Hand-over after the visit to the pool-care brand

They want a suction pool cleaner to sell under their own name, built by us under contract, 20,000 a year. Their customers own a pool with a filter pump and won't have electrics in the water. The cleaner lives in the pool, runs on the pump's suction alone and sends leaves and grit up the hose.

What it has to do:
- Run at 75 to 130 litres a minute and up to 0.3 bar of suction, and start by itself when the timer switches the pump on.
- Take the 38.1 mm bore cuff of the customer's sectional hose without twisting up the hose.
- Clean floor and walls, turn back down near the waterline, get past steps and ladders, and never suck itself fast to a smooth liner.
- Work 6 hours a day, 200 days a year, in chlorinated or salt water and full sun.
- Let the owner change whatever wears in normal running without tools.
- Survive being hauled out by its hose: 60 N at the hose joint, in any direction.

Limits, without hose:
- On the floor, no more than 900 mm long, 530 mm wide and 720 mm high over everything. The carton sets the first two, the shallow end the third.
- No more than 2.6 kg dry, yet it must sink unaided once flooded.

Money: they sell against cheap imports and want to pay us no more than 32 US dollars each, packed, with tooling written off over three years. They'd rather drop a function than go over.

Our side: we are a plastics moulder with an assembly room. The largest press takes a part about 700 mm long. Four assemblers are free for this job, which leaves about 20 minutes of hand work per cleaner.

---

**What moves it**

The only power is moving water. At 100 litres a minute a 40 mm bore carries it at 1.3 m/s (1667 cm³/s over 12.6 cm²). I see three ways to make travel from that. A turbine with gears and driven wheels steers well, but it needs shafts, bearings and a gear train that runs in grit, and the 32 dollar aim rules it out. A pulsing rubber diaphragm is cheap, but at six beats a second it flexes 26 million times a year (6 × 3600 × 6 × 200). The third is a loose wedge, the hammer, which rocks between two ports and stops the water in each of two tubes in turn. It bends nothing, has no pin, and one tube always stays open, so the pump isn't starved. I take the hammer.

Each stop gives its impulse along the tube. A tube 532 mm long with a 40 mm bore holds 0.67 kg of water, so a stop is worth at most 0.67 N s at 75 litres a minute and 1.15 N s at 130. A 300 mm tube would give little more than half of that, so I keep the length and let the size limits choose the lean. At 60 degrees the spigot would stand 766 mm high, over the 720. At 30 degrees the cleaner would be 926 mm long, over the 900. At 45 degrees it is 638 mm high and 798 mm long.

The tubes are PVC, 44 mm outside, 61 mm between centres, extruded and sawn. From the body's seam to the head's neck is 739 mm, too long for our press as one moulding, and sawn tube costs far less than a long cored tool.

**A hammer that can't stay shut**

The chamber's seats slope 20 degrees each way and the hammer spreads 24 degrees, so it swings 16. Its round apex lies in a cradle between the tubes. If the whole face sealed, steady suction could hold it there. So only an oval rim, 64 by 22 mm inside, closes the 62 by 23 mm port, and the rest of the face is vented. At 0.3 bar the area inside the rim takes 33 N, about 1.6 N m at the apex. Hard polyether TPU takes the blows and the grit.

At rest the hammer lies on the lower seat. The baffle plate below it therefore has its 42 mm square inlet 9 mm forward of centre, so that the stream lifts the hammer. The plate's two prongs keep it in the cradle. I estimate only about 20 N mm of lift at 75 litres a minute, so this goes on a water rig first.

**Holding on without sticking**

Flooded, I expect the cleaner to weigh about 125 g, or 1.2 N. To stay on a wall at a friction of 0.3 it needs 4 N, which is 32 Pa over a 400 mm disc, before hose drag. A 300 mm disc would need 57 Pa. I choose 400 mm in soft TPU, with 108 arched pleats that let water in at the rim and follow curves. My estimate of the hold is 9 to 30 N.

Suction also pulls a soft disc flat, and on a liner it would seal. Twelve skids under it, 4 mm clear of the floor at rest, keep a way open. The sole's eight treads leave channels 8 mm high, about 1850 mm² in all, more than the inlet's 1680. Two scoops take leaves from the sides.

The disc turns freely on a sleeve round the foot's neck, with 1.2 mm of play on diameter and an HDPE slip ring on each face. The neck is part of the cemented body, so if the disc ran on it bare, wear would cost a new body. The loose HDPE sleeve, 1.5 mm thick, takes that wear instead. A key on the neck stands in the sleeve's gap and keeps it from turning and wearing the neck itself.

**Turning back, and getting past ladders**

A float on an arm, 221 mm from its pivot, has an estimated 4 N of lift, up to 0.9 N m, to tip the cleaner down at the waterline. Its two halves come from one PP mould and are hot-plate welded, which saves a tool. A flooded well through the middle braces the ends.

The deflector wheel is 471 mm across, so it stands about 36 mm outside the disc on each side and still leaves room in 530. It turns about 19 degrees each way, until a bow meets the bumper strap.

Most of this plastic barely sinks or even floats. The strap holds a steel bar of 48 × 20 × 10 mm, 74 g, but it lies forward. The rest is an 8 mm stainless plate of 294 g staked on the baffle, low and slightly to the rear. Plate can be laser-cut without a tool; a cast weight would need its own.

**The hose end**

The head turns water from either tube into one outlet. It is two halves cemented on the middle plane, because no core could leave that passage whole. The spigot tapers from 39.6 to 36.8 mm over 46 mm, so a 38.1 mm cuff goes about half way on before it grips. Its flange runs in an HDPE cup. At 0.3 bar, suction presses it down with 35 N (0.03 × π × 19.3²), and at a friction of 0.1 it turns with about 0.06 N m. Whether that keeps the hose from winding up depends on the hose's own stiffness, still to be measured.

For the 60 N haul, the tubes' worst pull is across their plane with the foot snagged: 60 × 673 mm shared by two tubes of 2650 mm³ section modulus gives 7.6 MPa, low for PVC, which yields at about 45. At the body's seam the 48 N m becomes about 770 N on each of two cemented tongues, 1.3 MPa over 48 × 12 mm. A pull in the tubes' plane is worse there: it twists the same two patches, to about 5 MPa (24 N m × 24.7 mm / 117,500 mm⁴), so the seam needs a test.

**Making and assembling it**

At 20,000 a year moulds pay, so all but the tubes and the two steel weights are injection moulded. ASA serves where sun and solvent cement meet: foot, valve body, housing, head and band. The spigot, in the sun too, shares it. PP serves where something snaps: baffle, wheel, arm, collar. The strap is HDPE, moulded round its bar. There are no screws, which saves hand work, and no cables.

Foot, valve body, housing and tubes are cemented in that order. The hammer goes in from below, then the baffle with its weight, the neck's sleeve, ring, disc, ring and sole. Wheel, float and strap come next, then the cemented head, and last the swivel with a quarter turn. The wheel's 135 mm hub bore passes the finished head, which measures 133 mm over its ribs and band, so a wheel can also be replaced later.

**Check against the brief**

- Size: met, 798 × 471 × 638 mm.
- Mass: met by estimate, 2.3 kg dry. Sinking unaided: to be tested, since 125 g is a thin margin and no weight is adjustable. If it floats, the foot weight must grow, within the 0.3 kg left under 2.6. The owner trims only its stance with hose weights.
- Running from 75 to 130 litres a minute at up to 0.3 bar, and self-starting: to be tested, the low end first.
- Hose cuff: met on size. Free swivelling: to be tested.
- Floor, walls, waterline, steps, ladders, smooth liner, leaves and grit: to be tested. The float arm's thin legs will sway, so their section has to be worked out before release.
- Duty, chlorine, salt and sun: ASA is chosen for the sun, but the PVC, PP, HDPE and TPU need UV-stabilised grades, not specified yet; life to be tested.
- Tool-free change: met for disc, rings, neck sleeve, sole, hammer and swivel. Missed for the hammer's seats and cradle: they are part of the cemented body, so wear there means a new body. Before release the seats and the cradle must therefore become loose inserts; how the inserts are held has to be worked out, and the extra tools, the sleeve's among them, count against the 32 dollars. Not shown for the wheel and float arm: both rub on the cemented housing, which needs loose liners if tests show wear.
- 60 N haul: the tubes pass by calculation; the body's seam, the other cement joints, the swivel and the cuff's grip are to be tested.
- Press: met, the longest moulding is the strap at about 616 mm. The 20 minutes: to be tested in a pilot run.
- 32 dollars: not costed. It must be before tools are ordered, packed and with the tools spread over 60,000 cleaners; if it comes out over, the buyer must say which function to drop. The hammer drive, sawn tubes, single float mould, laser-cut weight and absence of screws serve it.

Two weak spots remain. The strap is a soft stop and takes a set from an estimated 4 N m. That is only 17 N at the rim, which a snag during the 60 N haul can exceed, so the wheel needs a firmer stop, not drawn yet. The wheel's clips may let go at about 15 N of lift on the rim, less than the cleaner's 23 N, so the wheel is no handle. Owners will still grab it and could drop the cleaner on a foot, so before release the wheel must be locked on firmly enough to carry the cleaner, and be tested with the cleaner lifted by the rim, full of water. That is missed so far: how a lock keeps the clips shut, yet lets the wheel be replaced, has to be worked out. The model doesn't have the loose inserts or the wheel lock yet: its seats and cradle are still part of the body, and only clips hold its wheel.

design.py (build123d, millimetres) builds the pieces and their assembly, and ends with product, the parts list, where each made piece names the folder of its shop programs. Its other words: bodies: what moves as one, the first standing still; joins: how the copies of a body hold; joints: a tree, each at 0 in the pose drawn; holds_by: the pair that keeps a setting, or hand, or load; stops: copies that meet at the end of a range; order: each copy with the way it comes from, and how far; show: about six seconds of the product at work; set: formed after fitting; yearly: how many are made in a year; spec: the ratings, loads, sizes and flows of such a product; turn: leaves its place by turning. Part 1 of 2:

FILE: design.py
"""Twin-tube suction pool cleaner: a hammer valve, a pleated disc, a deflector wheel, a dive float and a hose swivel."""
from math import acos, cos, degrees, hypot, radians, sin, tan

from build123d import *


WALL = 2.5
DRAFT, BORE_DRAFT = tan(radians(1)), tan(radians(0.6))
CEMENT = 0.1  # gap at the floor of a cemented socket; it takes tube that is 0.2 over its size

# Drive tubes. In the tube frame X (u) runs up the tubes, Y across them and Z (w) toward the upper one.
LEAN, AXIS_Z = 45, 40
TUBES = Pos(0, 0, AXIS_Z) * Rot(0, -LEAN, 0)
TUBE_R, TUBE_BORE_R, TUBE_W = 22, 20, 30.5
TUBE_U0, TUBE_U1 = 127, 659  # socket floors

# Foot
FLANGE_R, FLANGE_Z0, FLANGE_Z1 = 66.5, 19, 22.6
NECK_R, NECK_Z, BEAD, BEAD_Z, BEAD_GAP_Y, MOUTH_X = 54, 8, 0.7, 10, 17, 41
CUP_R, JOURNAL_R = NECK_R - WALL, NECK_R + BEAD + 0.1
SOLE_R, SOLE_Z, TREAD_R, TREAD_W, TREADS = 66, 12, 45, 6.5, 8  # the neck stands on the treads, and the channels between them are as high as it stands
SLEEVE_R0, SLEEVE_R1, SLEEVE_H = JOURNAL_R + 0.1, JOURNAL_R + 1.7, FLANGE_Z0 - SOLE_Z - 0.4  # the loose sleeve on the neck passes the bead
KEY_W, KEY_H = 5, 1  # the neck's key stands in the sleeve's gap, clear of the disc
RING_R0, RING_R1, RING_T, DISC_HOLE_R = SLEEVE_R1 + 0.5, 65, 1.6, SLEEVE_R1 + 0.6  # the disc has 0.8 of end float

DISC_R, DISC_HUB_R, PLEAT_R, DISC_TURN = 200, 68, 117, 2
DISC_Z, DISC_T, PLEAT_T, PLEAT_H = SOLE_Z + RING_T + 0.1, 2.8, 1.9, 8.5
SECTORS, SECTOR_PLEATS, GROOVE_SHARE, PLEAT_ROUND = 12, 9, 0.26, 2.4
PLEAT_STEP = 360 / SECTORS / (SECTOR_PLEATS + 1)
PLEAT_HOLLOW_R = 120
SKID_R, SKID_Z, SKID_T, SKID_ROUND = (105, 120, 175), 4, 2, 15  # its inner end, heel and outer end; its sole's height and width

# Body: the foot and the valve body are moulded apart, and their seam follows the crease in the cheeks
CHEEK_Y, SEAM_U, BODY_U, CROWN = 32.5, 28.5, 131, 1.8
TONGUE_W, TONGUE_H, TONGUE_Y = (-15, 33), 12, 31.2
HEEL_X, HEEL_SAG, HEEL_LEAN, HEEL_CORNER = -53.5, 13.5, 65.3, 7
ROOF_W, ROOF_ANGLE, ROOF_BLEND = 7.2, 19.5, 2.5
SPINE = ((19, 3.5, 0.3), (58, 7, 2.4))  # its ends: u, radius, height over the roof
HOOD_BLEND, DUCT_BLEND, DUCT_BLEND_OUT = 3, 5, ((75, 24), (120, 11))  # the duct's blend runs out along a line: u, y
DUCT_R, DUCT_WAIST, DUCT_NOSE = 24.25, (81, 17), (43, 4)  # u, radius
SOCKETS, SOCKET_U = (Pos(0, 0, TUBE_W), Pos(0, 0, -TUBE_W) * Rot(180, 0, 0)), 174
SCOOP_X, SCOOP_FRONT, SCOOP_TIP, SCOOP_Y, SCOOP_Z, SCOOP_R = -31, 25, 53, 47.5, 43, 17
GUSSET_U, GUSSET_W = 26.5, (-24, -40)
RIB_T, BODY_RIBS, BODY_RIB_Y, BODY_RIB_TIP = 2.4, (63, 75.5, 88, 100.5), 17, -72

# Valve chamber and hammer
APEX_U, CRADLE_R, SEAT_ANGLE, ROOM_Y = 122, 6, 20, 30.1
HAMMER_L, HAMMER_Y, HAMMER_SPREAD, HAMMER_CHEEK, HAMMER_END = 95, 28.3, 24, 3, 7
SEAL_X, SEAL, VENT_Y, VENT = -47.5, (32, 11), 16, (12, 2.5)  # the oval rim that shuts a port: its middle and half axes; the vents beside it
WAVE_PITCH, WAVE_H, DIMPLE_R, DIMPLE_DEPTH, DIMPLE_PITCH = 18, 3, 4.5, 5, (16, 20)
SWING = 2 * SEAT_ANGLE - HAMMER_SPREAD
APEX = (TUBES * Pos(APEX_U, 0, 0)).position

# Baffle plate
INLET_X, INLET = 9, (42, 42)  # well forward, so that its stream lifts the hammer off the lower seat, where it lies at rest
PRONG_X, PRONG_Y, PRONG_T, PRONG_Z, PRONG_RIB = (-5, 11, 29), ROOM_Y - 0.5, 3.2, 61, (20, 22.5)  # rear, tip and front; the rib's x and inner y
PRONG_GAP = 2  # room for grit, for the mouldings' scatter and for the hammer's swelling
TAB_X, TAB_L, TAB_T, BARB = -12, 11, 1.8, 1.2
TAB_Y, SILL_Z = ROOM_Y - 0.15, FLANGE_Z1 - ROOM_Y * DRAFT + 0.1

# Foot weight. Flooded, the cleaner weighs about 125 g, and this bears within its sole; the owner trims its stance with the hose weights.
# A strap this slim holds only about 75 g of steel, and ahead of the float, so the rest of the ballast lies in the baffle plate
FOOT_WEIGHT_R, FOOT_WEIGHT_T, FOOT_WEIGHT_CORNER = CUP_R - WALL, 8, 3
STUDS, STUD_HOLE_R, STUD_R, STUD_HEAD_R, STUD_HEAD_H = ((-30, -16), (-30, 16)), 3, 2.85, 5.2, 4

# Deflector wheel and the housing on which it turns; the hub passes over the finished head
WHEEL_U, WHEEL_TILT, WHEEL_TURN = 159, 22, 2
WHEEL_IN_TUBES = Pos(WHEEL_U, 0, 0) * Rot(0, LEAN + WHEEL_TILT, 0)
WHEEL = TUBES * WHEEL_IN_TUBES
RIM_R, RIM_ROD, SPOKES, SPOKE_ROD, BOW_ROD, BOW_APEX, BOW_R = 230.5, 5.1, 5, 3.7, 4, 131, 100
HUB_R, HUB_BORE_R, HUB_Z = 75.5, 67.5, 8
SEAT_R, SEAT_Z0, SEAT_Z1, SEAT_CREST_Z = 72.2, -9, -6, -8.5
CLIP_ANGLE, CLIP_L, CLIP_BARB, CLIP_ROOT_Z, CLIP_SLIT, HOOK_Z = 10, 6, 2.6, 4, 1.2, SEAT_Z0 - 0.3
HUB_SKIRT_R, HUB_RUN_R = SEAT_R + 0.5, HUB_BORE_R + 1.8
SPOKE_PLACES = [Rot(0, 0, (k + 0.5) * 360 / SPOKES) for k in range(SPOKES)]
CLIP_PLACES = [Rot(0, 0, (k + 0.25) * 360 / SPOKES) for k in range(SPOKES)]
SEAT_CREST = Plane(WHEEL_IN_TUBES).offset(SEAT_CREST_Z)
SKIRT_R, PLATE_U, PLATE_W, PLATE_Y = 27, 174, -22, 31.3

# Float and its arm
PIVOT_U, PIVOT_W = 172.5, 19
# Each pivot pin has two flats, and clicks through its throat only with the arm on its lower stop. Once the arm has swung,
# the pin's full diameter stands behind the throat, and the finger's slot is too narrow to let that by
PIN_R, PIN_FLATS, PIN_L, PIN_HEAD_R, PIN_HEAD_T = 3, 4.2, 3.7, 4.5, 1.5
FINGER_L, FINGER_T, FINGER_SLOT, FINGER_CATCH = 15, 5, 1, 0.4
ARM_T, ARM_H, ARM_Y, ARM_CORNER = 5, 6.4, 28.2, 22
ARM_TAB_L, ARM_TAB_W, ARM_TAB_T, ARM_TAB_R = 22, 19, 3, 6.25
BRACE_L, BRACE_GAP, BRACE_BOW, BRACE_ROD = 104, 9, 6, 1.8
FLOAT_L, FLOAT_R, FLOAT_Y, FLOAT_EDGE, FLOAT_DOME = 221, 54.5, 38.5, 17, 6
FLOAT_WALL, WELL_R = 4, 18  # a flooded well through the middle braces the ends, and leaves 4 N of lift
LATCH_Z, LATCH_L, LATCH_W, LATCH_T, LATCH_BARB, LATCH_NOSE = 16.3, 7.5, 4, 2, 1, 2.5  # two latches on each leg lock inside the well
# Each half has a raised land for the hot plate, which melts off half of its height
WELD_LAND_H, WELD_LAND_W = 1, 3
ARM = TUBES * Pos(PIVOT_U, 0, PIVOT_W)
FLOAT = ARM * Pos(0, 0, FLOAT_L)

# Bumper strap; the ballast lies on its first slope
STRAP_Y, STRAP_T, STRAP_W, STRAP_LUG_U = 10.5, 4.5, -62.5, 638
STRAP_KNEES = ((114, STRAP_W, 40), (338, -181, 213), (579, STRAP_W, 130))  # u, w, radius
WEIGHT_AT, WEIGHT_SKIN = 105, 2
BALLAST, BALLAST_PINS, BALLAST_HOLE_R, BALLAST_PIN_R = (48, 20, 10), (-7, 7), 1.5, 2
STRAP_BARB, STRAP_BARB_L, STRAP_SLIT = 1, 5, (24, 1.6)
STRAP_SLOPE = Vector(STRAP_KNEES[1][0] - STRAP_KNEES[0][0], 0, STRAP_KNEES[1][1] - STRAP_W).normalized()
STRAP = Pos(Vector(STRAP_KNEES[0][0], 0, STRAP_W) + STRAP_SLOPE * WEIGHT_AT)
WEIGHT = Rot(0, degrees(acos(STRAP_SLOPE.X)), 0)

# Head
HEAD_U, STEP_U, BEND_U, HEAD_R, MOUTH_R = 626, 661, 682, 25, 24.6
LOOP_U, LOOP_Y, LOOP_R, LOOP_ROD, LOOP_BLEND, FLOOR_BLEND = 712, 14, 34, 20.5, 2.5, 2
DECK_U, DECK_T, DECK_R, BOSS_R = 743.5, 2.5, 32, 4.5
HEAD_RIBS, HEAD_RIB_Y, HEAD_RIB_TIPS = (644.5, 663.5, 682.5), 20, (74, 74, 67)
BAND_U, BAND_H, BAND_T, BRIDGE_Y = 635, 6, 3.5, 6.5
CREST_U, CREST_Y = BEND_U + TUBE_W + HEAD_R - WALL / 2, 10
DOWELS, DOWEL_R, DOWEL_L = (HEAD_U + 10, CREST_U), 1.5, 3
SEAM_TONGUE_W, SEAM_TONGUE_H = 1, 1
FLOOR_U = STEP_U + WALL + 2 * TUBE_W * DRAFT  # the U-bend's floor is drafted on both faces, and keeps a full wall at the seam

# Hose swivel
COLLAR_R, COLLAR_U, COLLAR_T, COLLAR_FLANGE_R = 30, 774, 3, 36.5
HEAD_NECK_R, BEARING_U, SPIGOT_FLANGE_R, SPIGOT_FLANGE_T, PLAY = 25.4, 767.5, 23.5, 3.5, 0.2
SPIGOT_FOOT_U = COLLAR_U - 2 * PLAY - SPIGOT_FLANGE_T
LUG_R, LUG_U, LUG_L, LUG_Y, LUG_STOP_T, DETENT, DETENT_ANGLE, GUIDE_L = 27.3, 763.5, 4, 13.5, 3, 0.4, 35.5, 3.5  # bayonet
LAND_W, PILOT_L, GATE_FLAT = 2, 2.5, 0.6
# The taper straddles the 38.1 mm bore of the cuff of 1 1/2 in sectional pool hose, which goes half way on before it grips
SPIGOT_R0, SPIGOT_R1, SPIGOT_U, SPIGOT_RIBS, SPIGOT_PITCH = 19.8, 18.4, 828, 7, 6


def outline(plane, points):
    """A polygon on a plane."""
    return plane * Face(Wire.make_polygon([(*p, 0) for p in points]))


def oblong(plane, width, height, radius=0, at=(0, 0)):
    """A rectangle on a plane, with rounded corners."""
    face = Face.make_rect(width, height)
    return plane * Pos(*at) * (face.fillet_2d(radius, face.vertices()) if radius else face)


def round_face(plane, radius, at=(0, 0)):
    return plane * Pos(*at) * Face(Wire.make_circle(radius))


def oval(plane, half_axes, at=(0, 0)):
    return plane * Pos(*at) * Face(Wire([Edge.make_ellipse(*half_axes)]))


def across(u):
    """The plane square to the tubes at u, in the tube frame."""
    return Plane.YZ.offset(u)


def side(y):
    """The side view at y."""
    return Plane.XZ.offset(-y)


def mirrored(points):
    """A half outline and its mirror image about the second axis."""
    return [*points, *((-a, b) for a, b in reversed(points) if a)]


def seat_w(u):
    """Half the height of the valve chamber at u."""
    return CRADLE_R / cos(radians(SEAT_ANGLE)) + (APEX_U - u) * tan(radians(SEAT_ANGLE))


def heel_plan(z, heel, lean, half, sag, corner):
    """The level section of the body at z: a round heel and two flat cheeks."""
    x = heel + (z - FLANGE_Z1) / tan(radians(lean))
    corners = [(x + sag, -half, z), (x + 200, -half, z), (x + 200, half, z), (x + sag, half, z)]
    plan = Face(Wire([Edge.make_three_point_arc(corners[3], (x, 0, z), corners[0]), *(Edge.make_line(a, b) for a, b in zip(corners, corners[1:]))]))
    return plan.fillet_2d(corner, plan.vertices().sort_by(Axis.X)[:2])


def roof_w(u):
    return ROOF_W + (BODY_U - u) * tan(radians(ROOF_ANGLE))


def gable(u):
    """The section of the body's two sloping walls at u."""
    w = roof_w(u)
    return TUBES * outline(across(u), mirrored([(0, w + CROWN), (2 * CHEEK_Y, w - CROWN), (2 * CHEEK_Y, -w + 1.4), (0, -w - 0.2)]))


def duct(wall, socket):
    """A bullet-shaped duct about X, less a wall; socket: the rest of its half section, from the top down."""
    top, waist, nose = (BODY_U, DUCT_R - wall), (DUCT_WAIST[0], DUCT_WAIST[1] - wall), (DUCT_NOSE[0] + wall, DUCT_NOSE[1] - wall / 2)
    with BuildPart() as shape:
        with BuildSketch(Plane.XZ):
            with BuildLine():
                Polyline(nose, (nose[0], 0), (socket[0][0], 0), *socket, waist)
                TangentArc(waist, nose, tangent=Vector(waist) - Vector(top))
            make_face()
        revolve(axis=Axis.X)
    return shape.part


def duct_room():
    """The inside of one duct and of its socket, which has a lead-in."""
    top = SOCKET_U
    mouth = TUBE_R + CEMENT + (top - TUBE_U0) * BORE_DRAFT
    return duct(WALL, [(top + 1, mouth + 0.5), (top, mouth + 0.5), (top - 0.6, mouth), (TUBE_U0, TUBE_R + CEMENT), (TUBE_U0, DUCT_R - WALL - 0.8)])


def vee(reach):
    """The side view of the valve chamber in the tube frame: two seats, and the cradle for the hammer's apex."""
    u, w = APEX_U + CRADLE_R * sin(radians(SEAT_ANGLE)), CRADLE_R * cos(radians(SEAT_ANGLE))
    with BuildSketch(Plane.XZ) as section:
        with BuildLine():
            Polyline((u, w), (reach, seat_w(reach)), (reach, -seat_w(reach)), (u, -w))
            ThreePointArc((u, w), (APEX_U + CRADLE_R, 0), (u, -w))
        make_face()
    return section.sketch


def below(u):
    """All that lies below u in the tube frame, with a slight ridge on the middle plane for draft."""
    with BuildPart() as block:
        extrude(outline(Plane.XY, [(-150, -100), (u - 100 * DRAFT, -100), (u, 0), (u - 100 * DRAFT, 100), (-150, 100)]), 150, both=True)
    return block.part


def tongues(play):
    """The tongues on the foot's cheeks, which lap inside the valve body and are cemented there, in the tube frame"""
    with BuildPart() as pair:
        for way in (1, -1):
            loft([oblong(across(SEAM_U + u), 2 * (1.5 + more), TONGUE_W[1] - TONGUE_W[0] + 2 * more, 0, (way * (TONGUE_Y - 1.5), sum(TONGUE_W) / 2)) for u in (-2, TONGUE_H + 2 * play) for more in [play - u * BORE_DRAFT]])
    return pair.part


def valve_room():
    """The valve chamber, open toward the foot"""
    with BuildPart() as room:
        extrude(vee(0), 2 * ROOM_Y, both=True)
        loft([oblong(across(u), 2 * (ROOM_Y - (u - SEAM_U) * BORE_DRAFT), 200) for u in (-10, BODY_U)], mode=Mode.INTERSECT)
        add([below(SEAM_U), tongues(CEMENT)])
    return room.part


def foot_room():
    """The hollow of the heel and of the neck, open to the floor"""
    with BuildPart() as room:
        loft([heel_plan(z, HEEL_X + WALL + 0.2, HEEL_LEAN, ROOM_Y - (z - FLANGE_Z1) * BORE_DRAFT, HEEL_SAG - 1.2, HEEL_CORNER - WALL) for z in (NECK_Z, 140)])
        extrude(TUBES * vee(-200), 2 * ROOM_Y, both=True, mode=Mode.INTERSECT)
        add(TUBES * below(SEAM_U + TONGUE_H + 1), mode=Mode.INTERSECT)
        split(bisect_by=Plane.YZ.offset(MOUTH_X), keep=Keep.BOTTOM)
        Cone(CUP_R, CUP_R - 150 * DRAFT, 150, align=(Align.CENTER, Align.CENTER, Align.MIN), mode=Mode.INTERSECT)
        revolve(outline(Plane.XZ, [(0, FLANGE_Z0), (CUP_R - 0.2, FLANGE_Z0), (CUP_R, NECK_Z + 0.5), (CUP_R + 0.5, NECK_Z), (CUP_R + 0.5, -40), (0, -40)]))
    return room.part


def toe_room():
    """The front of the foot's mouth, where the lower seat runs out through the flange"""
    end = (TUBES * Pos(SEAM_U + 3, 0, -seat_w(SEAM_U + 3))).position
    start = end.X - (end.Z - FLANGE_Z0) / tan(radians(LEAN + SEAT_ANGLE))
    with BuildPart() as room:
        extrude(outline(Plane.XZ, [(MOUTH_X, FLANGE_Z0), (start, FLANGE_Z0), (end.X, end.Z), (end.X, 150), (MOUTH_X, 150)]), 2 * ROOM_Y, both=True)
        extrude(outline(Plane.YZ, mirrored([(ROOM_Y - 0.3, 0), (ROOM_Y - 0.3 + 160 * BORE_DRAFT, 160)])), 100, both=True, mode=Mode.INTERSECT)
    return room.part


def hood_section(y, inset):
    """The side view of a scoop's hood at y, less an inset."""
    rear, top, front = SCOOP_X + inset, SCOOP_Z - inset, SCOOP_TIP + 20
    with BuildSketch(side(y)) as section:
        Polygon((rear - 1, FLANGE_Z0 + 1), (front, FLANGE_Z0 + 1), (front, top - 1.5), (rear, top), align=None)
        fillet(section.vertices().sort_by_distance((rear, top, 0))[0], SCOOP_R - inset)
    return section.sketch


def scoop():
    """The hood and gusset on the +Y cheek, and the window under the hood."""
    inner, outer = ROOM_Y - 2, SCOOP_Y + 2
    with BuildPart() as hood:
        loft([hood_section(inner, 0), hood_section(outer, 0.5)])
        loft([hood_section(CHEEK_Y + out * HOOD_BLEND, inset * HOOD_BLEND) for out, inset in ((-0.1, -1), (0.3, -0.25), (1, 0.1))])
        loft([hood_section(inner, 3.3), hood_section(outer, 2.9)], mode=Mode.SUBTRACT)
        extrude(outline(Plane.XY, [(SCOOP_X - 5, ROOM_Y + 1), (SCOOP_TIP, ROOM_Y + 1), (SCOOP_TIP, CHEEK_Y - 0.2), (SCOOP_X - 5, SCOOP_Y + 1)]), 60, dir=(0, 0, 1), mode=Mode.INTERSECT)
    with BuildPart() as gusset:
        loft([TUBES * oblong(side(y), t, GUSSET_W[0] - GUSSET_W[1] + t, 0, (GUSSET_U, sum(GUSSET_W) / 2)) for y, t in ((CHEEK_Y - 1, 2), (CHEEK_Y + 1.2, 1.3))])
    with BuildPart() as window:
        loft([hood_section(inner, 3.35), hood_section(outer, 2.95)])
        loft([oblong(side(y), 100, 50, 0, (SCOOP_FRONT - 50 + (y - CHEEK_Y) * DRAFT, FLANGE_Z1 + 25 - y * DRAFT)) for y in (inner, outer)], mode=Mode.INTERSECT)
    return hood.part, gusset.part, window.part


def strap_slot(u0, u1, w):
    """The way for the strap's end through the ribs, wider at its mouth u1."""
    with BuildPart() as slot:
        loft([oblong(across(u), 2 * (STRAP_Y + gap), STRAP_T + 2 * gap, 1, (0, w)) for u, gap in ((u0, 0.1), (u1, 0.1 + abs(u1 - u0) * BORE_DRAFT))])
    return slot.part


def body_shape():
    """The outside of the body: a round heel, a gabled shoulder, and flat cheeks with the hoods of the leaf scoops."""
    hood, gusset, _ = scoop()
    with BuildPart() as shape:
        loft([heel_plan(z, HEEL_X, HEEL_LEAN, CHEEK_Y, HEEL_SAG, HEEL_CORNER) for z in (FLANGE_Z0 + 1, 150)])
        loft([gable(-60), gable(BODY_U + 5)], mode=Mode.INTERSECT)
        add(TUBES * below(BODY_U), mode=Mode.INTERSECT)
        shoulder = shape.faces().sort_by(lambda face: face.normal_at().Z)[-2:]
        chin = [e for e in shape.edges() if abs(e.center().Y) > CHEEK_Y - 1 and e.center().X > FLANGE_R and e.center().Z < APEX.Z - 20]
        fillet([*chin, *(e for face in shoulder for e in face.edges() if abs(e.center().Y) > 1 and e.center().X < APEX.X - CRADLE_R)], ROOF_BLEND)
        # A slim spine runs from the top of the heel to the nose of the upper duct
        loft([TUBES * round_face(across(u), r, (0, roof_w(u) + CROWN + height - r)) for u, r, height in SPINE])
        add([hood, gusset, hood.mirror(Plane.XZ), gusset.mirror(Plane.XZ)])
    return shape.part


def make_foot():
    window = scoop()[2]
    with BuildPart() as foot:
        add(body_shape())
        add(TUBES * below(SEAM_U), mode=Mode.INTERSECT)
        add(TUBES * tongues(0))
        # Flange, and the neck that carries the disc's sleeve
        with BuildPart():
            revolve(outline(Plane.XZ, [(0, NECK_Z), (NECK_R - 0.15, NECK_Z), (NECK_R - 0.1, SOLE_Z - 0.8), (JOURNAL_R - 0.08, SOLE_Z + 0.1), (JOURNAL_R, FLANGE_Z0 - 0.2), (FLANGE_R - 0.5, FLANGE_Z0 + 0.3), (FLANGE_R, FLANGE_Z0 + 0.8), (FLANGE_R, FLANGE_Z1 + 1), (0, FLANGE_Z1 + 1)]))
            extrude(outline(Plane.YZ, mirrored([(0, FLANGE_Z1), (80, FLANGE_Z1 - 80 * DRAFT), (80, 0)])), 80, both=True, mode=Mode.INTERSECT)
        # A bead on each side of the neck keeps the sole
        with BuildPart():
            revolve(outline(Plane.XZ, [(NECK_R - 1, NECK_Z), (NECK_R - 0.15, NECK_Z), (NECK_R + BEAD, NECK_Z + 1.2), (NECK_R + BEAD, BEAD_Z - 0.1), (NECK_R - 1, BEAD_Z + 0.1)]))
            Box(2 * FLANGE_R, 2 * BEAD_GAP_Y, 2 * FLANGE_Z0, mode=Mode.SUBTRACT)
        # A key at the rear of the neck keeps the sleeve from turning
        loft([oblong(Plane.XY.offset(z), 2 * KEY_H, KEY_W - less, 0, (-JOURNAL_R, 0)) for z, less in ((SOLE_Z + 0.3, 0.2), (FLANGE_Z0 + 0.5, 0))])
        add([window, window.mirror(Plane.XZ)], mode=Mode.SUBTRACT)
        add(foot_room(), mode=Mode.SUBTRACT)
        add(toe_room(), mode=Mode.SUBTRACT)
    return foot.part


def make_valve_body():
    """In the tube frame."""
    with BuildPart() as body:
        add(TUBES.inverse() * body_shape())
        upper, lower = (at * duct(0, [(SOCKET_U, DUCT_R - 0.4), (SOCKET_U - 0.4, DUCT_R), (BODY_U + 0.5, DUCT_R)]) for at in SOCKETS)
        # The upper socket ends on a slant, level with the top of the deflector's hub; it is 28 deep on its axis
        add([upper.split(Plane(WHEEL_IN_TUBES).offset(HUB_Z + 0.5), Keep.BOTTOM), lower])
        # The upper duct is blended into the roof; the blend runs out before the wall would grow too thick
        crease = [e for e in body.edges(Select.NEW) if e.center().Z > 0 and e.center().X < APEX_U]
        add(body.part.fillet(DUCT_BLEND, crease) & extrude(outline(Plane.XY, [*DUCT_BLEND_OUT, *((u, -y) for u, y in reversed(DUCT_BLEND_OUT)), (0, 0)]), 2 * TUBE_W, dir=(0, 0, 1), mode=Mode.PRIVATE))
        # Slotted ribs for the strap; the lowest is its stop
        for u in BODY_RIBS:
            root = -seat_w(u) - 1.5
            loft([oblong(side(y), RIB_T - 2 * abs(y) * DRAFT, root - BODY_RIB_TIP - 2 * abs(y) * DRAFT, 0, (u, (root + BODY_RIB_TIP) / 2)) for y in (-BODY_RIB_Y, 0, BODY_RIB_Y)], ruled=True)
        add(strap_slot(BODY_RIBS[0] + RIB_T, BODY_RIBS[-1] + RIB_T, STRAP_W), mode=Mode.SUBTRACT)
        # Water ways: each duct opens as a port in its seat
        add(valve_room(), mode=Mode.SUBTRACT)
        add([at * duct_room() for at in SOCKETS], mode=Mode.SUBTRACT)
    return body.part


def dimples(length=8):
    """Six dimples in the hammer's curved end, which help it start."""
    with BuildPart() as pins:
        with Locations(across(-HAMMER_L + DIMPLE_DEPTH - 0.5)):
            with GridLocations(*DIMPLE_PITCH, 3, 2):
                Cone(DIMPLE_R + length * 2 * DRAFT, DIMPLE_R, length, align=(Align.CENTER, Align.CENTER, Align.MAX))
    return pins.part


def beside_web(way):
    """The side view of the room on one side of the hammer's corrugated web."""
    waves = [(-k * WAVE_PITCH / 2, WAVE_H / 2 * (-1) ** k * (k > 1) + way * WALL / 2) for k in range(11)]
    room = outline(Plane.XZ, [*waves, (waves[-1][0], way * 40), (0, way * 40)])
    return room.fillet_2d(WAVE_PITCH / 2, room.vertices().sort_by(Axis.X)[2:-2])


def make_hammer():
    """The flow valve, about its apex and pointing to -X

    Only the oval rim seals round a port, and the rest of the shut face is vented. The suction of the running water on the
    whole open face therefore outweighs that of the stopped tube, and the hammer can't stay on either seat."""
    half, nose, inside = radians(HAMMER_SPREAD / 2), CRADLE_R - 0.3, HAMMER_L - HAMMER_END
    root, end = [(-s * cos(half) + (CRADLE_R - 0.02) * sin(half), s * sin(half) + (CRADLE_R - 0.02) * cos(half)) for s in (8, HAMMER_L)]
    with BuildPart() as hammer:
        with BuildSketch(Plane.XZ):
            with BuildLine():
                Polyline((0, nose), root, end)
                mirror(about=Plane.XZ)
                ThreePointArc(end, (-hypot(*end), 0), (end[0], -end[1]))
                ThreePointArc((0, -nose), (nose, 0), (0, nose))
            make_face()
        extrude(amount=HAMMER_Y + 1, both=True)
        extrude(outline(Plane.YZ, mirrored([(HAMMER_Y - 30 * BORE_DRAFT, 30), (HAMMER_Y, 0), (HAMMER_Y - 30 * BORE_DRAFT, -30)])), 120, both=True, mode=Mode.INTERSECT)
        # Pockets in each face leave two cheeks, the curved end, the oval rim and a corrugated web
        for way in (1, -1):
            levels = [(Plane.XY.offset(way * z), less) for z, less in ((-3, 0.35), (30, 0))]
            with BuildPart(mode=Mode.SUBTRACT):
                loft([oblong(level, inside - 1 - 2 * less, 2 * (HAMMER_Y - HAMMER_CHEEK - less), 2, (-(inside + 1) / 2, 0)) for level, less in levels])
                loft([oval(level, [size + WALL - 0.3 + less for size in SEAL], (SEAL_X, 0)) for level, less in levels], mode=Mode.SUBTRACT)
                loft([oval(level, [size - less for size in SEAL], (SEAL_X, 0)) for level, less in levels])
                extrude(beside_web(way), HAMMER_Y, both=True, mode=Mode.INTERSECT)
            for y in (VENT_Y, -VENT_Y):
                extrude(oblong(Plane.XY.offset(way * (end[1] - VENT[1] - 1)), 2 * HAMMER_END, VENT[0], 0, (-HAMMER_L + 2, y)), 2 * VENT[1], dir=(0, 0, way), mode=Mode.SUBTRACT)
        add(dimples(), mode=Mode.SUBTRACT)
    return hammer.part


def hook_window(way):
    """The room under a side tab's hook, which is open through the plate."""
    with BuildPart() as window:
        loft([oblong(Plane.XY.offset(z), TAB_L + 0.6 + 2 * d, 2 + 2 * d, 0, (TAB_X, way * (TAB_Y + 1))) for z in (0, SILL_Z) for d in [(SILL_Z - z) * DRAFT]])
    return window.part


def prong():
    """The prong against the +Y cheek, out of the stream. Its foot shuts off the front of the scoop's window, so that over
    60 % of the water comes off the floor; its tip and rib follow the swing of the hammer's end."""
    rear, tip, front = PRONG_X
    top, less = NECK_Z + WALL, (PRONG_Z - NECK_Z) * BORE_DRAFT
    with BuildPart() as blade:
        with BuildSketch(side(PRONG_Y)) as flank:
            Polygon((rear, top), (front, top), (front - 1, PRONG_Z), (tip, PRONG_Z), (rear + 0.5, SCOOP_Z - 1), align=None)
            fillet(flank.vertices().sort_by(Axis.X)[1], 8)
        extrude(amount=PRONG_T + 1, dir=(0, -1, 0))
        extrude(outline(Plane.YZ, [(PRONG_Y - PRONG_T, top), (PRONG_Y, top), (PRONG_Y - less, PRONG_Z), (PRONG_Y - PRONG_T + less, PRONG_Z)]), CUP_R, both=True, mode=Mode.INTERSECT)
        loft([oblong(Plane.XY.offset(z), PRONG_T - 0.3 - 2 * d, PRONG_Y - 1.5 - PRONG_RIB[1] - d, 0.6, (PRONG_RIB[0], (PRONG_Y - 1.5 + PRONG_RIB[1] + d) / 2)) for z, d in ((top, 0), (PRONG_Z, less))])
        with Locations(APEX):
            Cylinder(hypot(HAMMER_L, CRADLE_R) + PRONG_GAP, 2 * CUP_R, rotation=(90, 0, 0), mode=Mode.SUBTRACT)
    return blade.part


def baffle_plate(staked):
    """Restricts the inlet, off the hammer's centre line, and keeps the hammer in its cradle; its prongs let it in one way only"""
    top, rim, blade = NECK_Z + WALL, CUP_R - 0.2, prong()
    with BuildPart() as baffle:
        revolve(outline(Plane.XZ, [(0, NECK_Z), (rim, NECK_Z), (rim - 0.2, FLANGE_Z0 - 0.5), (rim - 0.7, FLANGE_Z0), (rim - 1.8, FLANGE_Z0), (rim - 2, top), (0, top)]))
        with BuildSketch(Plane.XY.offset(NECK_Z)):
            with Locations((INLET_X, 0)):
                RectangleRounded(*INLET, 10)
        extrude(amount=WALL, mode=Mode.SUBTRACT)
        add([blade, blade.mirror(Plane.XZ)])
        # Side tabs hook over the sills of the scoops, and let go when pressed inward
        hook = [(TAB_Y + BARB, top), (TAB_Y + BARB, SILL_Z + 0.6), (TAB_Y - 0.5, SILL_Z + 3.5), (TAB_Y - TAB_T + 0.1, SILL_Z + 3.5), (TAB_Y - TAB_T - 0.2, top + 1.5), (TAB_Y - TAB_T - 1.2, top)]
        for way in (1, -1):
            with BuildPart():
                extrude(outline(Plane.YZ.offset(TAB_X), [(way * y, z) for y, z in hook]), TAB_L, both=True)
                extrude(outline(Plane.XZ, [(TAB_X + x, z) for x, z in mirrored([(TAB_L / 2, top), (TAB_L / 2 - 0.4, SILL_Z + 4)])]), CUP_R, both=True, mode=Mode.INTERSECT)
            add(hook_window(way), mode=Mode.SUBTRACT)
        # Two studs are heat-staked over the foot weight; as moulded, they stand proud of it by the volume of their heads
        with BuildPart(mode=Mode.PRIVATE) as stud:
            proud = STUD_HEAD_H * (3 * STUD_HEAD_R**2 + STUD_HEAD_H**2) / (6 * (STUD_R - 0.15) ** 2)
            with BuildSketch(Plane.XZ):
                with BuildLine():
                    neck = (STUD_R - 0.1, FOOT_WEIGHT_T)
                    if staked:
                        Polyline((0, FOOT_WEIGHT_T + STUD_HEAD_H), (0, 0), (STUD_R, 0), neck, (STUD_HEAD_R, FOOT_WEIGHT_T))
                        TangentArc((0, FOOT_WEIGHT_T + STUD_HEAD_H), (STUD_HEAD_R, FOOT_WEIGHT_T), tangent=(1, 0))
                    else:
                        Polyline((0, 0), (STUD_R, 0), neck, (STUD_R - 0.2, FOOT_WEIGHT_T + proud), (0, FOOT_WEIGHT_T + proud), close=True)
                make_face()
            revolve(axis=Axis.Z)
        add([Pos(*at, top) * stud.part for at in STUDS])
    return baffle.part


def make_baffle():
    return baffle_plate(staked=True)


def make_foot_weight():
    """Its window clears the inlet, the tabs and the prongs, and two holes take the baffle plate's studs"""
    rear, front = INLET_X - INLET[0] / 2 - 0.5, PRONG_X[-1] + 1.5
    half, notch, reach = INLET[1] / 2, TAB_X - TAB_L / 2 - 1.5, TAB_Y + BARB + 0.5
    window = [(rear, half), (notch, half), (notch, reach), (front, reach)]
    with BuildPart() as weight:
        with BuildSketch() as plan:
            Circle(FOOT_WEIGHT_R)
            Polygon(*[(x, -y) for x, y in window], *reversed(window), align=None, mode=Mode.SUBTRACT)
            fillet(plan.face().inner_wires()[0].vertices(), FOOT_WEIGHT_CORNER)
            with Locations(*STUDS):
                Circle(STUD_HOLE_R, mode=Mode.SUBTRACT)
        extrude(amount=FOOT_WEIGHT_T)
    return weight.part


def make_sole():
    """Its elastic lip springs over the bead of the foot"""
    groove = NECK_R + BEAD + 0.05
    with BuildPart() as sole:
        revolve(outline(Plane.XZ, [(groove, NECK_Z), (SOLE_R - 0.7, NECK_Z), (SOLE_R - 0.1, NECK_Z + 0.6), (SOLE_R, SOLE_Z), (NECK_R + 0.8, SOLE_Z), (NECK_R, SOLE_Z - 0.8), (NECK_R, BEAD_Z + 0.05), (groove, BEAD_Z)]))
        # Treads, with wide channels for water, grit and leaves between them
        with BuildSketch(Plane.XY.offset(NECK_Z)):
            with PolarLocations((SOLE_R - 1 + TREAD_R) / 2, TREADS, 180 / TREADS):
                RectangleRounded(SOLE_R - 1 - TREAD_R, TREAD_W, 2.5)
        extrude(amount=-NECK_Z, taper=4)
    return sole.part


def make_sleeve():
    """The disc wears this instead of the neck; its gap passes over the neck's key"""
    d = SLEEVE_H * BORE_DRAFT
    with BuildPart() as sleeve:
        revolve(outline(Plane.XZ, [(SLEEVE_R0, 0), (SLEEVE_R1 - d, 0), (SLEEVE_R1, SLEEVE_H), (SLEEVE_R0 + d, SLEEVE_H)]))
        with Locations((-SLEEVE_R0, 0, 0)):
            Box(6, KEY_W + 1, 3 * SLEEVE_H, mode=Mode.SUBTRACT)
    return sleeve.part


def make_slip_ring():
    """A thrust washer for the disc's hub"""
    with BuildPart() as ring:
        with BuildSketch():
            Circle(RING_R1)
            Circle(RING_R0, mode=Mode.SUBTRACT)
        extrude(amount=RING_T)
    return ring.part


def disc_top(r):
    return DISC_Z + DISC_T + (PLEAT_H - DISC_Z - DISC_T) * (r - DISC_HUB_R) / (DISC_R - DISC_HUB_R)


def groove_floor(r):
    return disc_top(PLEAT_R) + (PLEAT_T - disc_top(PLEAT_R)) * (r - PLEAT_R) / (DISC_R - PLEAT_R)


def pitch_at(r):
    return r * radians(PLEAT_STEP)


def groove(share):
    """A radial groove in the disc's top, a share of a pleat's pitch wide at its floor; its lips round the pleats' crests."""
    with BuildPart() as cut:
        for r in (PLEAT_R - 5, DISC_R + 2):
            half, floor = pitch_at(r) * share / 2, groove_floor(r)
            depth = max(disc_top(r) - floor, 0) + 0.3
            lip = PLEAT_ROUND * depth / (PLEAT_H - PLEAT_T)
            wall, crest = (half + 0.05 * depth, floor + depth - lip), (half + lip, floor + depth)
            with BuildSketch(across(r)):
                with BuildLine():
                    Polyline((0, floor), (half, floor), wall)
                    TangentArc(wall, crest, tangent=Vector(wall) - Vector(half, floor))
                    Polyline(crest, (crest[0], crest[1] + 1), (0, crest[1] + 1))
                    mirror(about=Plane.YZ)
                make_face()
        loft()
    return cut.part


def pleat_hollows():
    """Each pleat is an arch, open below and at the rim; its roof rises toward the hub and runs out there, so it traps no air."""
    with BuildPart() as cut:
        for r, roof in ((PLEAT_HOLLOW_R, disc_top(PLEAT_HOLLOW_R) - WALL - 0.4), (DISC_R + 2, disc_top(DISC_R + 2) - PLEAT_T)):
            half = pitch_at(r) * (1 - GROOVE_SHARE) / 2 - PLEAT_T
            spring = roof - 0.7 * half
            with BuildSketch(across(r)):
                with BuildLine():
                    Polyline((half, spring), (half + 0.3, spring - 8), (-half - 0.3, spring - 8), (-half, spring))
                    ThreePointArc((-half, spring), (0, roof), (half, spring))
                make_face()
        loft()
    return [Rot(0, 0, a * 360 / SECTORS + (k + 1) * PLEAT_STEP) * cut.part for a in range(SECTORS) for k in range(SECTOR_PLEATS)]


def skid():
    """A rib under a wide notch. When suction draws the soft disc down, the rib stands on the floor and keeps the water's way to the inlet open"""
    inner, heel, outer = SKID_R
    with BuildPart() as rib:
        with BuildSketch(Plane.XZ) as flank:
            Polygon((inner, disc_top(inner) - WALL / 2), (heel, SKID_Z), (outer, SKID_Z), (PLEAT_R, disc_top(PLEAT_R) - WALL / 2), align=None)
            fillet(flank.vertices().sort_by_distance((heel, 0, SKID_Z))[0], SKID_ROUND)
        extrude(amount=SKID_T, both=True)
        extrude(outline(Plane.YZ, mirrored([(SKID_T / 2 + 2 * (z - SKID_Z) * DRAFT, z) for z in (0, FLANGE_Z0)])), DISC_R, both=True, mode=Mode.INTERSECT)
    return rib.part


def make_disc():
    top, sectors = DISC_Z + DISC_T, [k * 360 / SECTORS for k in range(SECTORS)]
    narrow, wide, rib = groove(GROOVE_SHARE), groove(1 + GROOVE_SHARE), skid()
    with BuildPart() as disc:
        revolve(outline(Plane.XZ, [(DISC_HOLE_R, DISC_Z), (DISC_HUB_R, DISC_Z), (PLEAT_R, disc_top(PLEAT_R) - WALL), (DISC_R, 0), (DISC_R - 0.3, PLEAT_H), (DISC_HUB_R, top), (DISC_HOLE_R, top)]))
        # Each sector has nine pleats and a wide notch, with a skid under it
        add([Rot(0, 0, a) * rib for a in sectors])
        add([Rot(0, 0, a) * wide for a in sectors]
            + [Rot(0, 0, a + (k + 0.5) * PLEAT_STEP) * narrow for a in sectors for k in range(1, SECTOR_PLEATS)]
            + pleat_hollows(), mode=Mode.SUBTRACT)
    return disc.part


def make_tube():
    with BuildPart() as tube:
        with BuildSketch(Plane.YZ):
            Circle(TUBE_R)
            Circle(TUBE_BORE_R, mode=Mode.SUBTRACT)
        extrude(amount=TUBE_U1 - TUBE_U0)
    return tube.part


def racetrack(u, radius):
    """The outline round both tubes at u."""
    with BuildSketch(across(u)) as track:
        SlotCenterToCenter(2 * TUBE_W, 2 * radius, rotation=90)
    return track.sketch


def keyhole():
    """The snap bearing of the float arm in side view; two slots free a finger, which springs aside for the pin"""
    throat, outer = (PIN_FLATS - FINGER_CATCH) / 2, -ARM_TAB_R - 0.15
    back = outer + FINGER_SLOT
    with BuildSketch(Plane.XZ) as hole:
        with Locations((PIVOT_U, PIVOT_W)):
            Circle(PIN_R + 0.15)
            Polygon((0, -throat), (3, -throat), (5.5, -throat - 0.8), (5.5, back), (-FINGER_L, back), (-FINGER_L, outer), (7, outer), (7, throat + 1.3), (3, throat), (0, throat), align=None)
            with Locations((0, back + FINGER_T)):
                Rectangle(FINGER_L, FINGER_SLOT, align=(Align.MAX, Align.MIN))
    return hole.sketch


def side_plate(u, way):
    """The section of a side plate at u: an ear for the pivot, a step on which the arm's tab stops, and a pocket."""
    d = (u - PIVOT_U) * BORE_DRAFT
    inside, ear, face = DUCT_R + 0.5 + d, ARM_Y - 0.25 - d, PLATE_Y - d
    back, step, front = PIVOT_W + 7.5 - d, PIVOT_W - ARM_TAB_R - 0.03 - d, PLATE_W + d
    points = [(inside, back), (ear, back), (ear, step), (face, step), (face, front), (inside, front), (inside, front + 2 - 2 * d), (face - 2 + 2 * d, front + 2 - 2 * d), (face - 2 + 2 * d, step - 2 + 2 * d), (inside, step - 2 + 2 * d)]
    return outline(across(u), [(way * y, w) for y, w in points])


def make_housing():
    """Cemented over the body's sockets, in the tube frame; it carries the deflector and the float arm."""
    bore, low, high = DUCT_R + CEMENT, BODY_U - 20, BODY_U + 55
    with BuildPart() as housing:
        loft([racetrack(u, SKIRT_R + (u - BODY_U) * BORE_DRAFT) for u in (BODY_U, high)])
        loft([racetrack(u, bore + (high - u) * BORE_DRAFT) for u in (low, high)], mode=Mode.SUBTRACT)
        split(bisect_by=SEAT_CREST, keep=Keep.BOTTOM)
        # The round seat on which the deflector turns, with a lead-in above and a flat for the clips below
        with BuildPart():
            revolve(WHEEL_IN_TUBES * outline(Plane.XZ, [(0, SEAT_Z0), (SEAT_R - 0.25, SEAT_Z0), (SEAT_R, SEAT_CREST_Z), (SEAT_R - 1.5, SEAT_Z1), (0, SEAT_Z1)]), Axis(SEAT_CREST.origin, SEAT_CREST.z_dir))
            for w in (TUBE_W, -TUBE_W):
                extrude(round_face(across(low), bore, (0, w)), high - low, mode=Mode.SUBTRACT)
        with BuildPart():
            for way in (1, -1):
                loft([side_plate(u, way) for u in (BODY_U, PIVOT_U + 5)])
            split(bisect_by=SEAT_CREST)
            extrude(oblong(across(PLATE_U), 80, 60, 0, (0, PIVOT_W - ARM_TAB_R - 30)), 10, mode=Mode.SUBTRACT)
            extrude(keyhole(), PLATE_Y + 1, both=True, mode=Mode.SUBTRACT)
    return housing.part


def rod(plane, radius, x=0):
    """The section of the wheel's round bars, with a flat below."""
    left, right = (x - 0.6 * radius, -0.8 * radius, 0), (x + 0.6 * radius, -0.8 * radius, 0)
    return plane * Face(Wire([Edge.make_three_point_arc(right, (x, radius, 0), left), Edge.make_line(left, right)]))


def rod_groove(plane, radius, x=0):
    """The groove under a bar that keeps its wall even"""
    half = 0.32 * radius
    return outline(plane, [(x + a, b) for a, b in mirrored([(half - 0.15, radius - 3), (half + 0.15, -radius)])])


def clip_sector(points, angle, start):
    """A half section, turned about the wheel's axis through an angle."""
    with BuildPart() as sector:
        revolve(outline(Plane.XZ.rotated((0, 0, start)), points), Axis.Z, angle)
    return sector.part


def clip_window():
    """The window above a clip's hook, through which the hook is moulded"""
    tip, wider = SEAT_R - CLIP_BARB, degrees(CLIP_SLIT / HUB_R) / 2
    return clip_sector([(tip - 0.05, HOOK_Z), (HUB_SKIRT_R + 0.25, HOOK_Z), (HUB_SKIRT_R + 0.45, HUB_Z + 1), (tip - 0.25, HUB_Z + 1)], CLIP_ANGLE + 2 * wider, -CLIP_ANGLE / 2 - wider)


def clip_slits():
    """The two slits in the hub's skirt that let a clip spring"""
    with BuildPart() as slits:
        for way in (1, -1):
            with Locations(Rot(0, 0, way * (CLIP_ANGLE + degrees(CLIP_SLIT / HUB_R)) / 2)):
                add(extrude(outline(across(SEAT_R - CLIP_BARB - 0.1), mirrored([(CLIP_SLIT / 2 - 0.05, CLIP_ROOT_Z), (CLIP_SLIT / 2 + 0.2, HOOK_Z - CLIP_L - 1)])), HUB_R - HUB_BORE_R, dir=(1, 0, 0), mode=Mode.PRIVATE))
    return slits.part


def make_deflector():
    centre = BOW_APEX + BOW_R
    reach = degrees(acos((centre**2 + BOW_R**2 - (RIM_R - 1) ** 2) / (2 * centre * BOW_R)))
    with BuildPart() as bow:
        revolve(rod(Plane.XZ.rotated((0, 0, -reach)), BOW_ROD, -BOW_R), Axis.Z, 2 * reach)
        revolve(rod_groove(Plane.XZ.rotated((0, 0, 2 - reach)), BOW_ROD, -BOW_R), Axis.Z, 2 * reach - 4, mode=Mode.SUBTRACT)
    tip = SEAT_R - CLIP_BARB
    hook = clip_sector([(tip, SEAT_Z0 + 1), (tip + 0.05, HOOK_Z - 0.8), (HUB_SKIRT_R, HOOK_Z - CLIP_L), (HUB_R - 1.2, HOOK_Z - CLIP_L), (HUB_R - 0.3, SEAT_Z0 + 1)], CLIP_ANGLE, -CLIP_ANGLE / 2)
    window, slits = clip_window(), clip_slits()
    with BuildPart() as wheel:
        revolve(rod(Plane.XZ, RIM_ROD, RIM_R), Axis.Z)
        # Hub: a channel whose inner wall runs on the housing's seat
        revolve(outline(Plane.XZ, [(HUB_BORE_R, SEAT_Z1 + 0.1), (HUB_RUN_R - 0.2, SEAT_Z1 + 0.1), (HUB_RUN_R, HUB_Z - WALL), (HUB_SKIRT_R - 0.1, HUB_Z - WALL), (HUB_SKIRT_R + 0.1, SEAT_Z0), (HUB_R - 0.2, SEAT_Z0), (HUB_R, 0), (HUB_R - 0.2, HUB_Z - 0.6), (HUB_R - 0.8, HUB_Z), (HUB_BORE_R + 0.8, HUB_Z), (HUB_BORE_R + 0.2, HUB_Z - 0.6)]))
        for turn in SPOKE_PLACES:
            add(turn * Pos(centre, 0) * bow.part)
            extrude(turn * rod(across(HUB_R - 1.5), SPOKE_ROD), RIM_R - HUB_R)
            loft([turn * rod_groove(across(r), SPOKE_ROD) for r in (HUB_R + 0.3, RIM_R - RIM_ROD + 1)], mode=Mode.SUBTRACT)
        revolve(rod_groove(Plane.XZ, RIM_ROD, RIM_R), Axis.Z, mode=Mode.SUBTRACT)
        # Five clips lock below the seat; they lie clear of the strap's way, and of the spokes, which would roll them open
        add([turn * hook for turn in CLIP_PLACES])
        add([turn * window for turn in CLIP_PLACES], mode=Mode.SUBTRACT)
        add([turn * slits for turn in CLIP_PLACES], mode=Mode.SUBTRACT)
    return wheel.part


def float_profile(inset):
    """Half the section of one cup about Y, less an inset."""
    r, y = FLOAT_R - inset, FLOAT_Y - inset
    corner = (r - 0.6, y - FLOAT_DOME)
    with BuildSketch() as profile:
        with BuildLine():
            Polyline((0, y), (0, 0), (r, 0), corner)
            TangentArc((0, y), corner, tangent=(1, 0))
        make_face()
        fillet(profile.vertices().sort_by_distance((*corner, 0))[0], FLOAT_EDGE - inset)
    return profile.sketch


def latch_slot():
    """The slot under the arm's leg, which takes its two latches and floods the well"""
    with BuildPart() as slot:
        loft([oblong(side(FLOAT_Y - y), LATCH_W + 2 * gap, 2 * (LATCH_Z + gap)) for y, gap in ((LATCH_L, 0.1), (-1, 0.3))])
    return slot.part


def make_float_half():
    """The cup and the lid are one moulding."""
    land, well = FLOAT_R - FLOAT_WALL + WELD_LAND_W, WELL_R + WALL + 0.3
    with BuildPart() as cup:
        with BuildSketch():
            add(float_profile(0))
            add(float_profile(FLOAT_WALL), mode=Mode.SUBTRACT)
            Polygon((WELL_R + 0.35, 0), (well - 0.35, 0), (well, FLOAT_Y - WALL), (WELL_R, FLOAT_Y - WALL), align=None)
            # The groove outside the weld's land takes its bead
            Polygon((land, 0), (FLOAT_R + 1, 0), (FLOAT_R + 1, WELD_LAND_H), (land, WELD_LAND_H), align=None, mode=Mode.SUBTRACT)
        revolve(axis=Axis.Y)
        # A sleeve round the slot, for the latches to catch under
        loft([oblong(side(FLOAT_Y - y), LATCH_W + 2 * t, 2 * WELL_R + 2) for y, t in ((LATCH_L, 2), (WALL, 2.3))])
        add(latch_slot(), mode=Mode.SUBTRACT)
    return cup.part

def make_float_arm():
    """About its pivot, with the axes of the tube frame."""
    y0, y1, knee, end = ARM_Y + ARM_T / 2, FLOAT_Y + 0.1 + ARM_T / 2, FLOAT_L - FLOAT_R, FLOAT_L + FLOAT_R + 0.5 + ARM_T / 2
    span = y0 + (y1 - y0) * BRACE_L / knee
    catch, back = FLOAT_Y - LATCH_L - 0.1, LATCH_Z - LATCH_T
    latch = [(y1, LATCH_Z), (catch, LATCH_Z), (catch, LATCH_Z + LATCH_BARB), (catch - 0.4, LATCH_Z + LATCH_BARB), (catch - LATCH_NOSE, LATCH_Z - 0.4), (catch - LATCH_NOSE, back + 0.3), (FLOAT_Y - 1, back - 0.3), (y1, back - 2)]
    with BuildLine(Plane.YZ) as loop:
        FilletPolyline(*mirrored([(y0, 0), (y1, knee), (y1, end)]), radius=ARM_CORNER)
    path = Wire(loop.line.edges())
    with BuildPart() as arm:
        with BuildSketch(Plane(path @ 0, x_dir=(1, 0, 0), z_dir=path % 0)):
            SlotOverall(ARM_H, ARM_T)
        sweep(path=path)
        # Two bowed cross braces with a thin web between them
        for way in (1, -1):
            waist = BRACE_L + way * BRACE_GAP / 2
            bow = Edge.make_three_point_arc((0, span, waist + way * BRACE_BOW), (0, 0, waist), (0, -span, waist + way * BRACE_BOW))
            sweep(oblong(Plane(bow @ 0, x_dir=(1, 0, 0), z_dir=bow % 0), 2.4 * BRACE_ROD, 1.8 * BRACE_ROD, 1.2), bow)
        extrude(oblong(Plane.YZ, span, BRACE_GAP + 1, 0, (0, BRACE_L)), 0.8, both=True)
        for way in (1, -1):
            # Tab and pivot pin; the pin's head keeps the springy leg from spreading out of its bearing
            d, head = ARM_TAB_L * BORE_DRAFT, ARM_Y - PIN_L
            loft([oblong(across(u), ARM_TAB_T - 2 * less, ARM_TAB_W - 2 * less, 0, (way * (ARM_Y + ARM_TAB_T / 2), ARM_TAB_W / 2 - ARM_TAB_R)) for u, less in ((0, 0), (-ARM_TAB_L, d))])
            boss = [(0, ARM_Y + ARM_TAB_T - 0.1), (ARM_TAB_R - 0.3, ARM_Y + ARM_TAB_T - 0.4), (ARM_TAB_R - 0.3, ARM_Y + 0.2), (PIN_R, ARM_Y)]
            pin = [(PIN_R, head), (PIN_HEAD_R - 0.3, head - 0.1), (PIN_HEAD_R, head - 0.4), (PIN_HEAD_R, head - PIN_HEAD_T + 0.3), (0, head - PIN_HEAD_T)]
            revolve(outline(Plane.XY, [(x, way * y) for x, y in boss + pin]), Axis.Y)
            for up in (1, -1):
                flat = [(head, PIN_FLATS / 2), (ARM_Y, PIN_FLATS / 2), (ARM_Y, PIN_R + 0.5), (head, PIN_R + 0.5)]
                extrude(outline(Plane.YZ, [(way * y, up * z) for y, z in flat]), PIN_R, both=True, mode=Mode.SUBTRACT)
                # A latch for the float; the four tie both legs to it
                extrude(outline(Plane.YZ, [(way * y, FLOAT_L + up * z) for y, z in latch]), LATCH_W / 2, both=True)
    return arm.part


def make_ballast():
    """A flat bar inside the strap; its two cross holes sit on the pins of the strap's mould"""
    with BuildPart() as ballast:
        Box(*BALLAST)
        with Locations(*((x, 0, 0) for x in BALLAST_PINS)):
            Cylinder(BALLAST_HOLE_R, BALLAST[1], rotation=(90, 0, 0), mode=Mode.SUBTRACT)
    return ballast.part


def strap_outside():
    """The bowed strap with the swelling that holds the ballast, about the ballast's middle."""
    points = [(BODY_RIBS[0] + RIB_T / 2 + 0.5, STRAP_W), *(knee[:2] for knee in STRAP_KNEES), (HEAD_RIBS[-1] - RIB_T / 2 - 0.5, STRAP_W)]
    length, width, height = (size + 2 * WEIGHT_SKIN for size in BALLAST)
    with BuildLine(Plane.XZ) as line:
        FilletPolyline(*points, radius=[knee[2] for knee in STRAP_KNEES])
    with BuildPart() as band:
        with BuildSketch(across(points[0][0])) as section:
            with Locations((0, STRAP_W)):
                Polygon(*mirrored([(0, -STRAP_T / 2), (STRAP_Y, -STRAP_T / 2 + 0.3), (STRAP_Y, STRAP_T / 2 - 0.3), (0, STRAP_T / 2)]), align=None)
            chamfer([v for v in section.vertices() if abs(v.X) > 1], 0.5)
        sweep(path=Wire(line.line.edges()))
        # A lug below the head's first rib
        loft([oblong(side(y), 3.6 - abs(y) / 20, 7 - abs(y) / 20, 1.2, (STRAP_LUG_U, STRAP_W - 3.5)) for y in (-STRAP_Y + 2, 0, STRAP_Y - 2)], ruled=True)
        # At each end two barbs click behind the second rib; a slit lets them spring, and be pinched to let go
        for rib, way in ((BODY_RIBS[-2], -1), (HEAD_RIBS[1], 1)):
            catch, crest = rib + way * (RIB_T / 2 + 0.02), STRAP_T / 2 + STRAP_BARB
            barb = [(0, crest), (0.6, crest), (STRAP_BARB_L + 2, STRAP_T / 2 - 0.4)]
            loft([outline(side(y), [(catch + way * (u + (d if u == 0 else -d)), STRAP_W + up * (w - d)) for up in (1, -1) for u, w in barb[::up]]) for y in (-STRAP_Y + 2, 0, STRAP_Y - 2) for d in [abs(y) * BORE_DRAFT]], ruled=True)
            loft([oblong(side(y), STRAP_SLIT[0] + 2 * d, STRAP_SLIT[1] + 2 * d, 0.7, (catch + way, STRAP_W)) for y in (-STRAP_Y - 1, 0, STRAP_Y + 1) for d in [abs(y) * BORE_DRAFT]], ruled=True, mode=Mode.SUBTRACT)
    with BuildPart() as strap:
        loft([WEIGHT * oblong(side(y), length + 2 - abs(y) * 2 * DRAFT, height + 0.3 - abs(y) * 2 * DRAFT) for y in (-width / 2 - 0.5, 0, width / 2 + 0.5)], ruled=True)
        fillet([e for e in strap.edges() if abs(e.center().Y) > 1], 3.5)
        add(STRAP.inverse() * band.part)
    return strap.part


def ballast_pins(shrunk=1):
    """The shoulders of the pins that carry the ballast while the strap is moulded round it leave four small holes"""
    with BuildPart() as pins:
        for x in BALLAST_PINS:
            for way in (1, -1):
                extrude(WEIGHT * round_face(side(way * shrunk * BALLAST[1] / 2), BALLAST_PIN_R, (shrunk * x, 0)), 2 * WEIGHT_SKIN, dir=(0, way, 0))
    return pins.part


def make_strap():
    with BuildPart() as strap:
        add(strap_outside())
        with Locations(WEIGHT):
            Box(*BALLAST, mode=Mode.SUBTRACT)
        add(ballast_pins(), mode=Mode.SUBTRACT)
    return strap.part


def head_shape(wall):
    """The U-bend and its two side passages, on the +Z side of the seam; with a wall, the water's room in them."""
    r, floor, slope = HEAD_R - wall, FLOOR_U if wall else STEP_U, DRAFT if wall else -DRAFT
    flank = r + TUBE_W * BORE_DRAFT
    with BuildSketch(across(BEND_U)) as section:
        with BuildLine():
            Polyline((r, TUBE_W), (flank, 0), (-flank, 0), (-r, TUBE_W))
            ThreePointArc((-r, TUBE_W), (0, TUBE_W + r), (r, TUBE_W))
        make_face()
    with BuildPart() as shape:
        extrude(section.sketch, BEND_U - floor + 2, dir=(-1, 0, 0))
        split(bisect_by=Plane((floor, 0, TUBE_W), z_dir=(1, 0, -slope)))
        if wall:
            fillet(shape.faces().sort_by(Axis.X)[0].edges().sort_by(Axis.Z)[1:], wall / 2)
        revolve(section.sketch, Axis((BEND_U, 0, 0), (0, 1, 0)), 90)
        with BuildPart():
            with Locations((LOOP_U, LOOP_Y, 0)):
                Torus(LOOP_R, LOOP_ROD - wall)
            with Locations((floor + 3, 0, 0)):
                Box(DECK_U + wall / 2 + 1.5 - floor - 3, 60, 30, align=(Align.MIN, Align.MAX, Align.MIN), mode=Mode.INTERSECT)
            mirror(about=Plane.XZ)
        if not wall:
            fillet([e for e in shape.edges().filter_by(GeomType.BSPLINE) if e.center().X < CREST_U], LOOP_BLEND)
    return shape.part


def head_room():
    """The water's way through one half of the head"""
    bore, deck = HEAD_NECK_R - WALL, DECK_U + DECK_T
    with BuildPart() as room:
        add(head_shape(WALL))
        # The crest of the U-bend turns the water into the other tube, and leaves a side passage to each side of it
        loft([oblong(Plane.XY.offset(w), WALL + more, 2 * CREST_Y + more, 1, (CREST_U, 0)) for w, more in ((-1, -0.4), (LOOP_ROD + 5, 0.4))], mode=Mode.SUBTRACT)
        loft([round_face(Plane.XY.offset(w), DOWEL_R + more, (CREST_U, 0)) for w, more in ((-1, 1.2), (LOOP_ROD + 5, 1.6))], mode=Mode.SUBTRACT)
        revolve(outline(Plane.XY, [(deck - 1.2, 0), (deck, LUG_R - WALL), (deck + GUIDE_L - 1, LUG_R - WALL), (deck + GUIDE_L + 1, bore), (BEARING_U + 1, bore), (BEARING_U + 1, 0)]), Axis.X, 180)
    return room.part


def socket_room():
    """The bore of a head socket about X, with its lead-in."""
    mouth, through = TUBE_R + CEMENT + (TUBE_U1 - HEAD_U) * BORE_DRAFT, FLOOR_U + 1
    with BuildPart() as room:
        revolve(outline(Plane.XY, [(HEAD_U - 60, 0), (HEAD_U - 60, mouth + 0.5), (HEAD_U, mouth + 0.5), (HEAD_U + 0.6, mouth), (TUBE_U1, TUBE_R + CEMENT), (TUBE_U1, TUBE_BORE_R), (through, TUBE_BORE_R - 0.1), (through, 0)]), Axis.X)
    return room.part


def seam_tongue(play):
    """The tongue that runs along the seam of the lower half"""
    neck, flank, floor = HEAD_NECK_R - WALL / 2, HEAD_R + TUBE_W * BORE_DRAFT - WALL / 2, (STEP_U + FLOOR_U) / 2
    radius, deck, half = LOOP_R + LOOP_ROD - WALL / 2, DECK_U + DECK_T, (SEAM_TONGUE_W + play) / 2
    enters, leaves = ((LOOP_U + way * (radius**2 - (y + LOOP_Y) ** 2) ** 0.5, y) for way, y in ((-1, flank), (1, LUG_R - WALL / 2)))
    with BuildLine() as seam:
        Polyline((floor, 0), (floor, flank), enters)
        ThreePointArc(enters, (LOOP_U, radius - LOOP_Y), leaves)
        Polyline(leaves, (deck + GUIDE_L - 0.5, leaves[1]), (deck + GUIDE_L + 1.5, neck), (BEARING_U - 1.5 + play, neck))
        mirror(about=Plane.XZ)
    path = Wire(seam.line.edges())
    start = Plane(path @ 0, x_dir=Axis.Z.direction.cross(path % 0), z_dir=path % 0)
    with BuildPart() as tongue:
        sweep(outline(start, mirrored([(half - 0.2, -SEAM_TONGUE_H - play), (half, 0), (half, 0.3)])), path, transition=Transition.RIGHT)
    return tongue.part
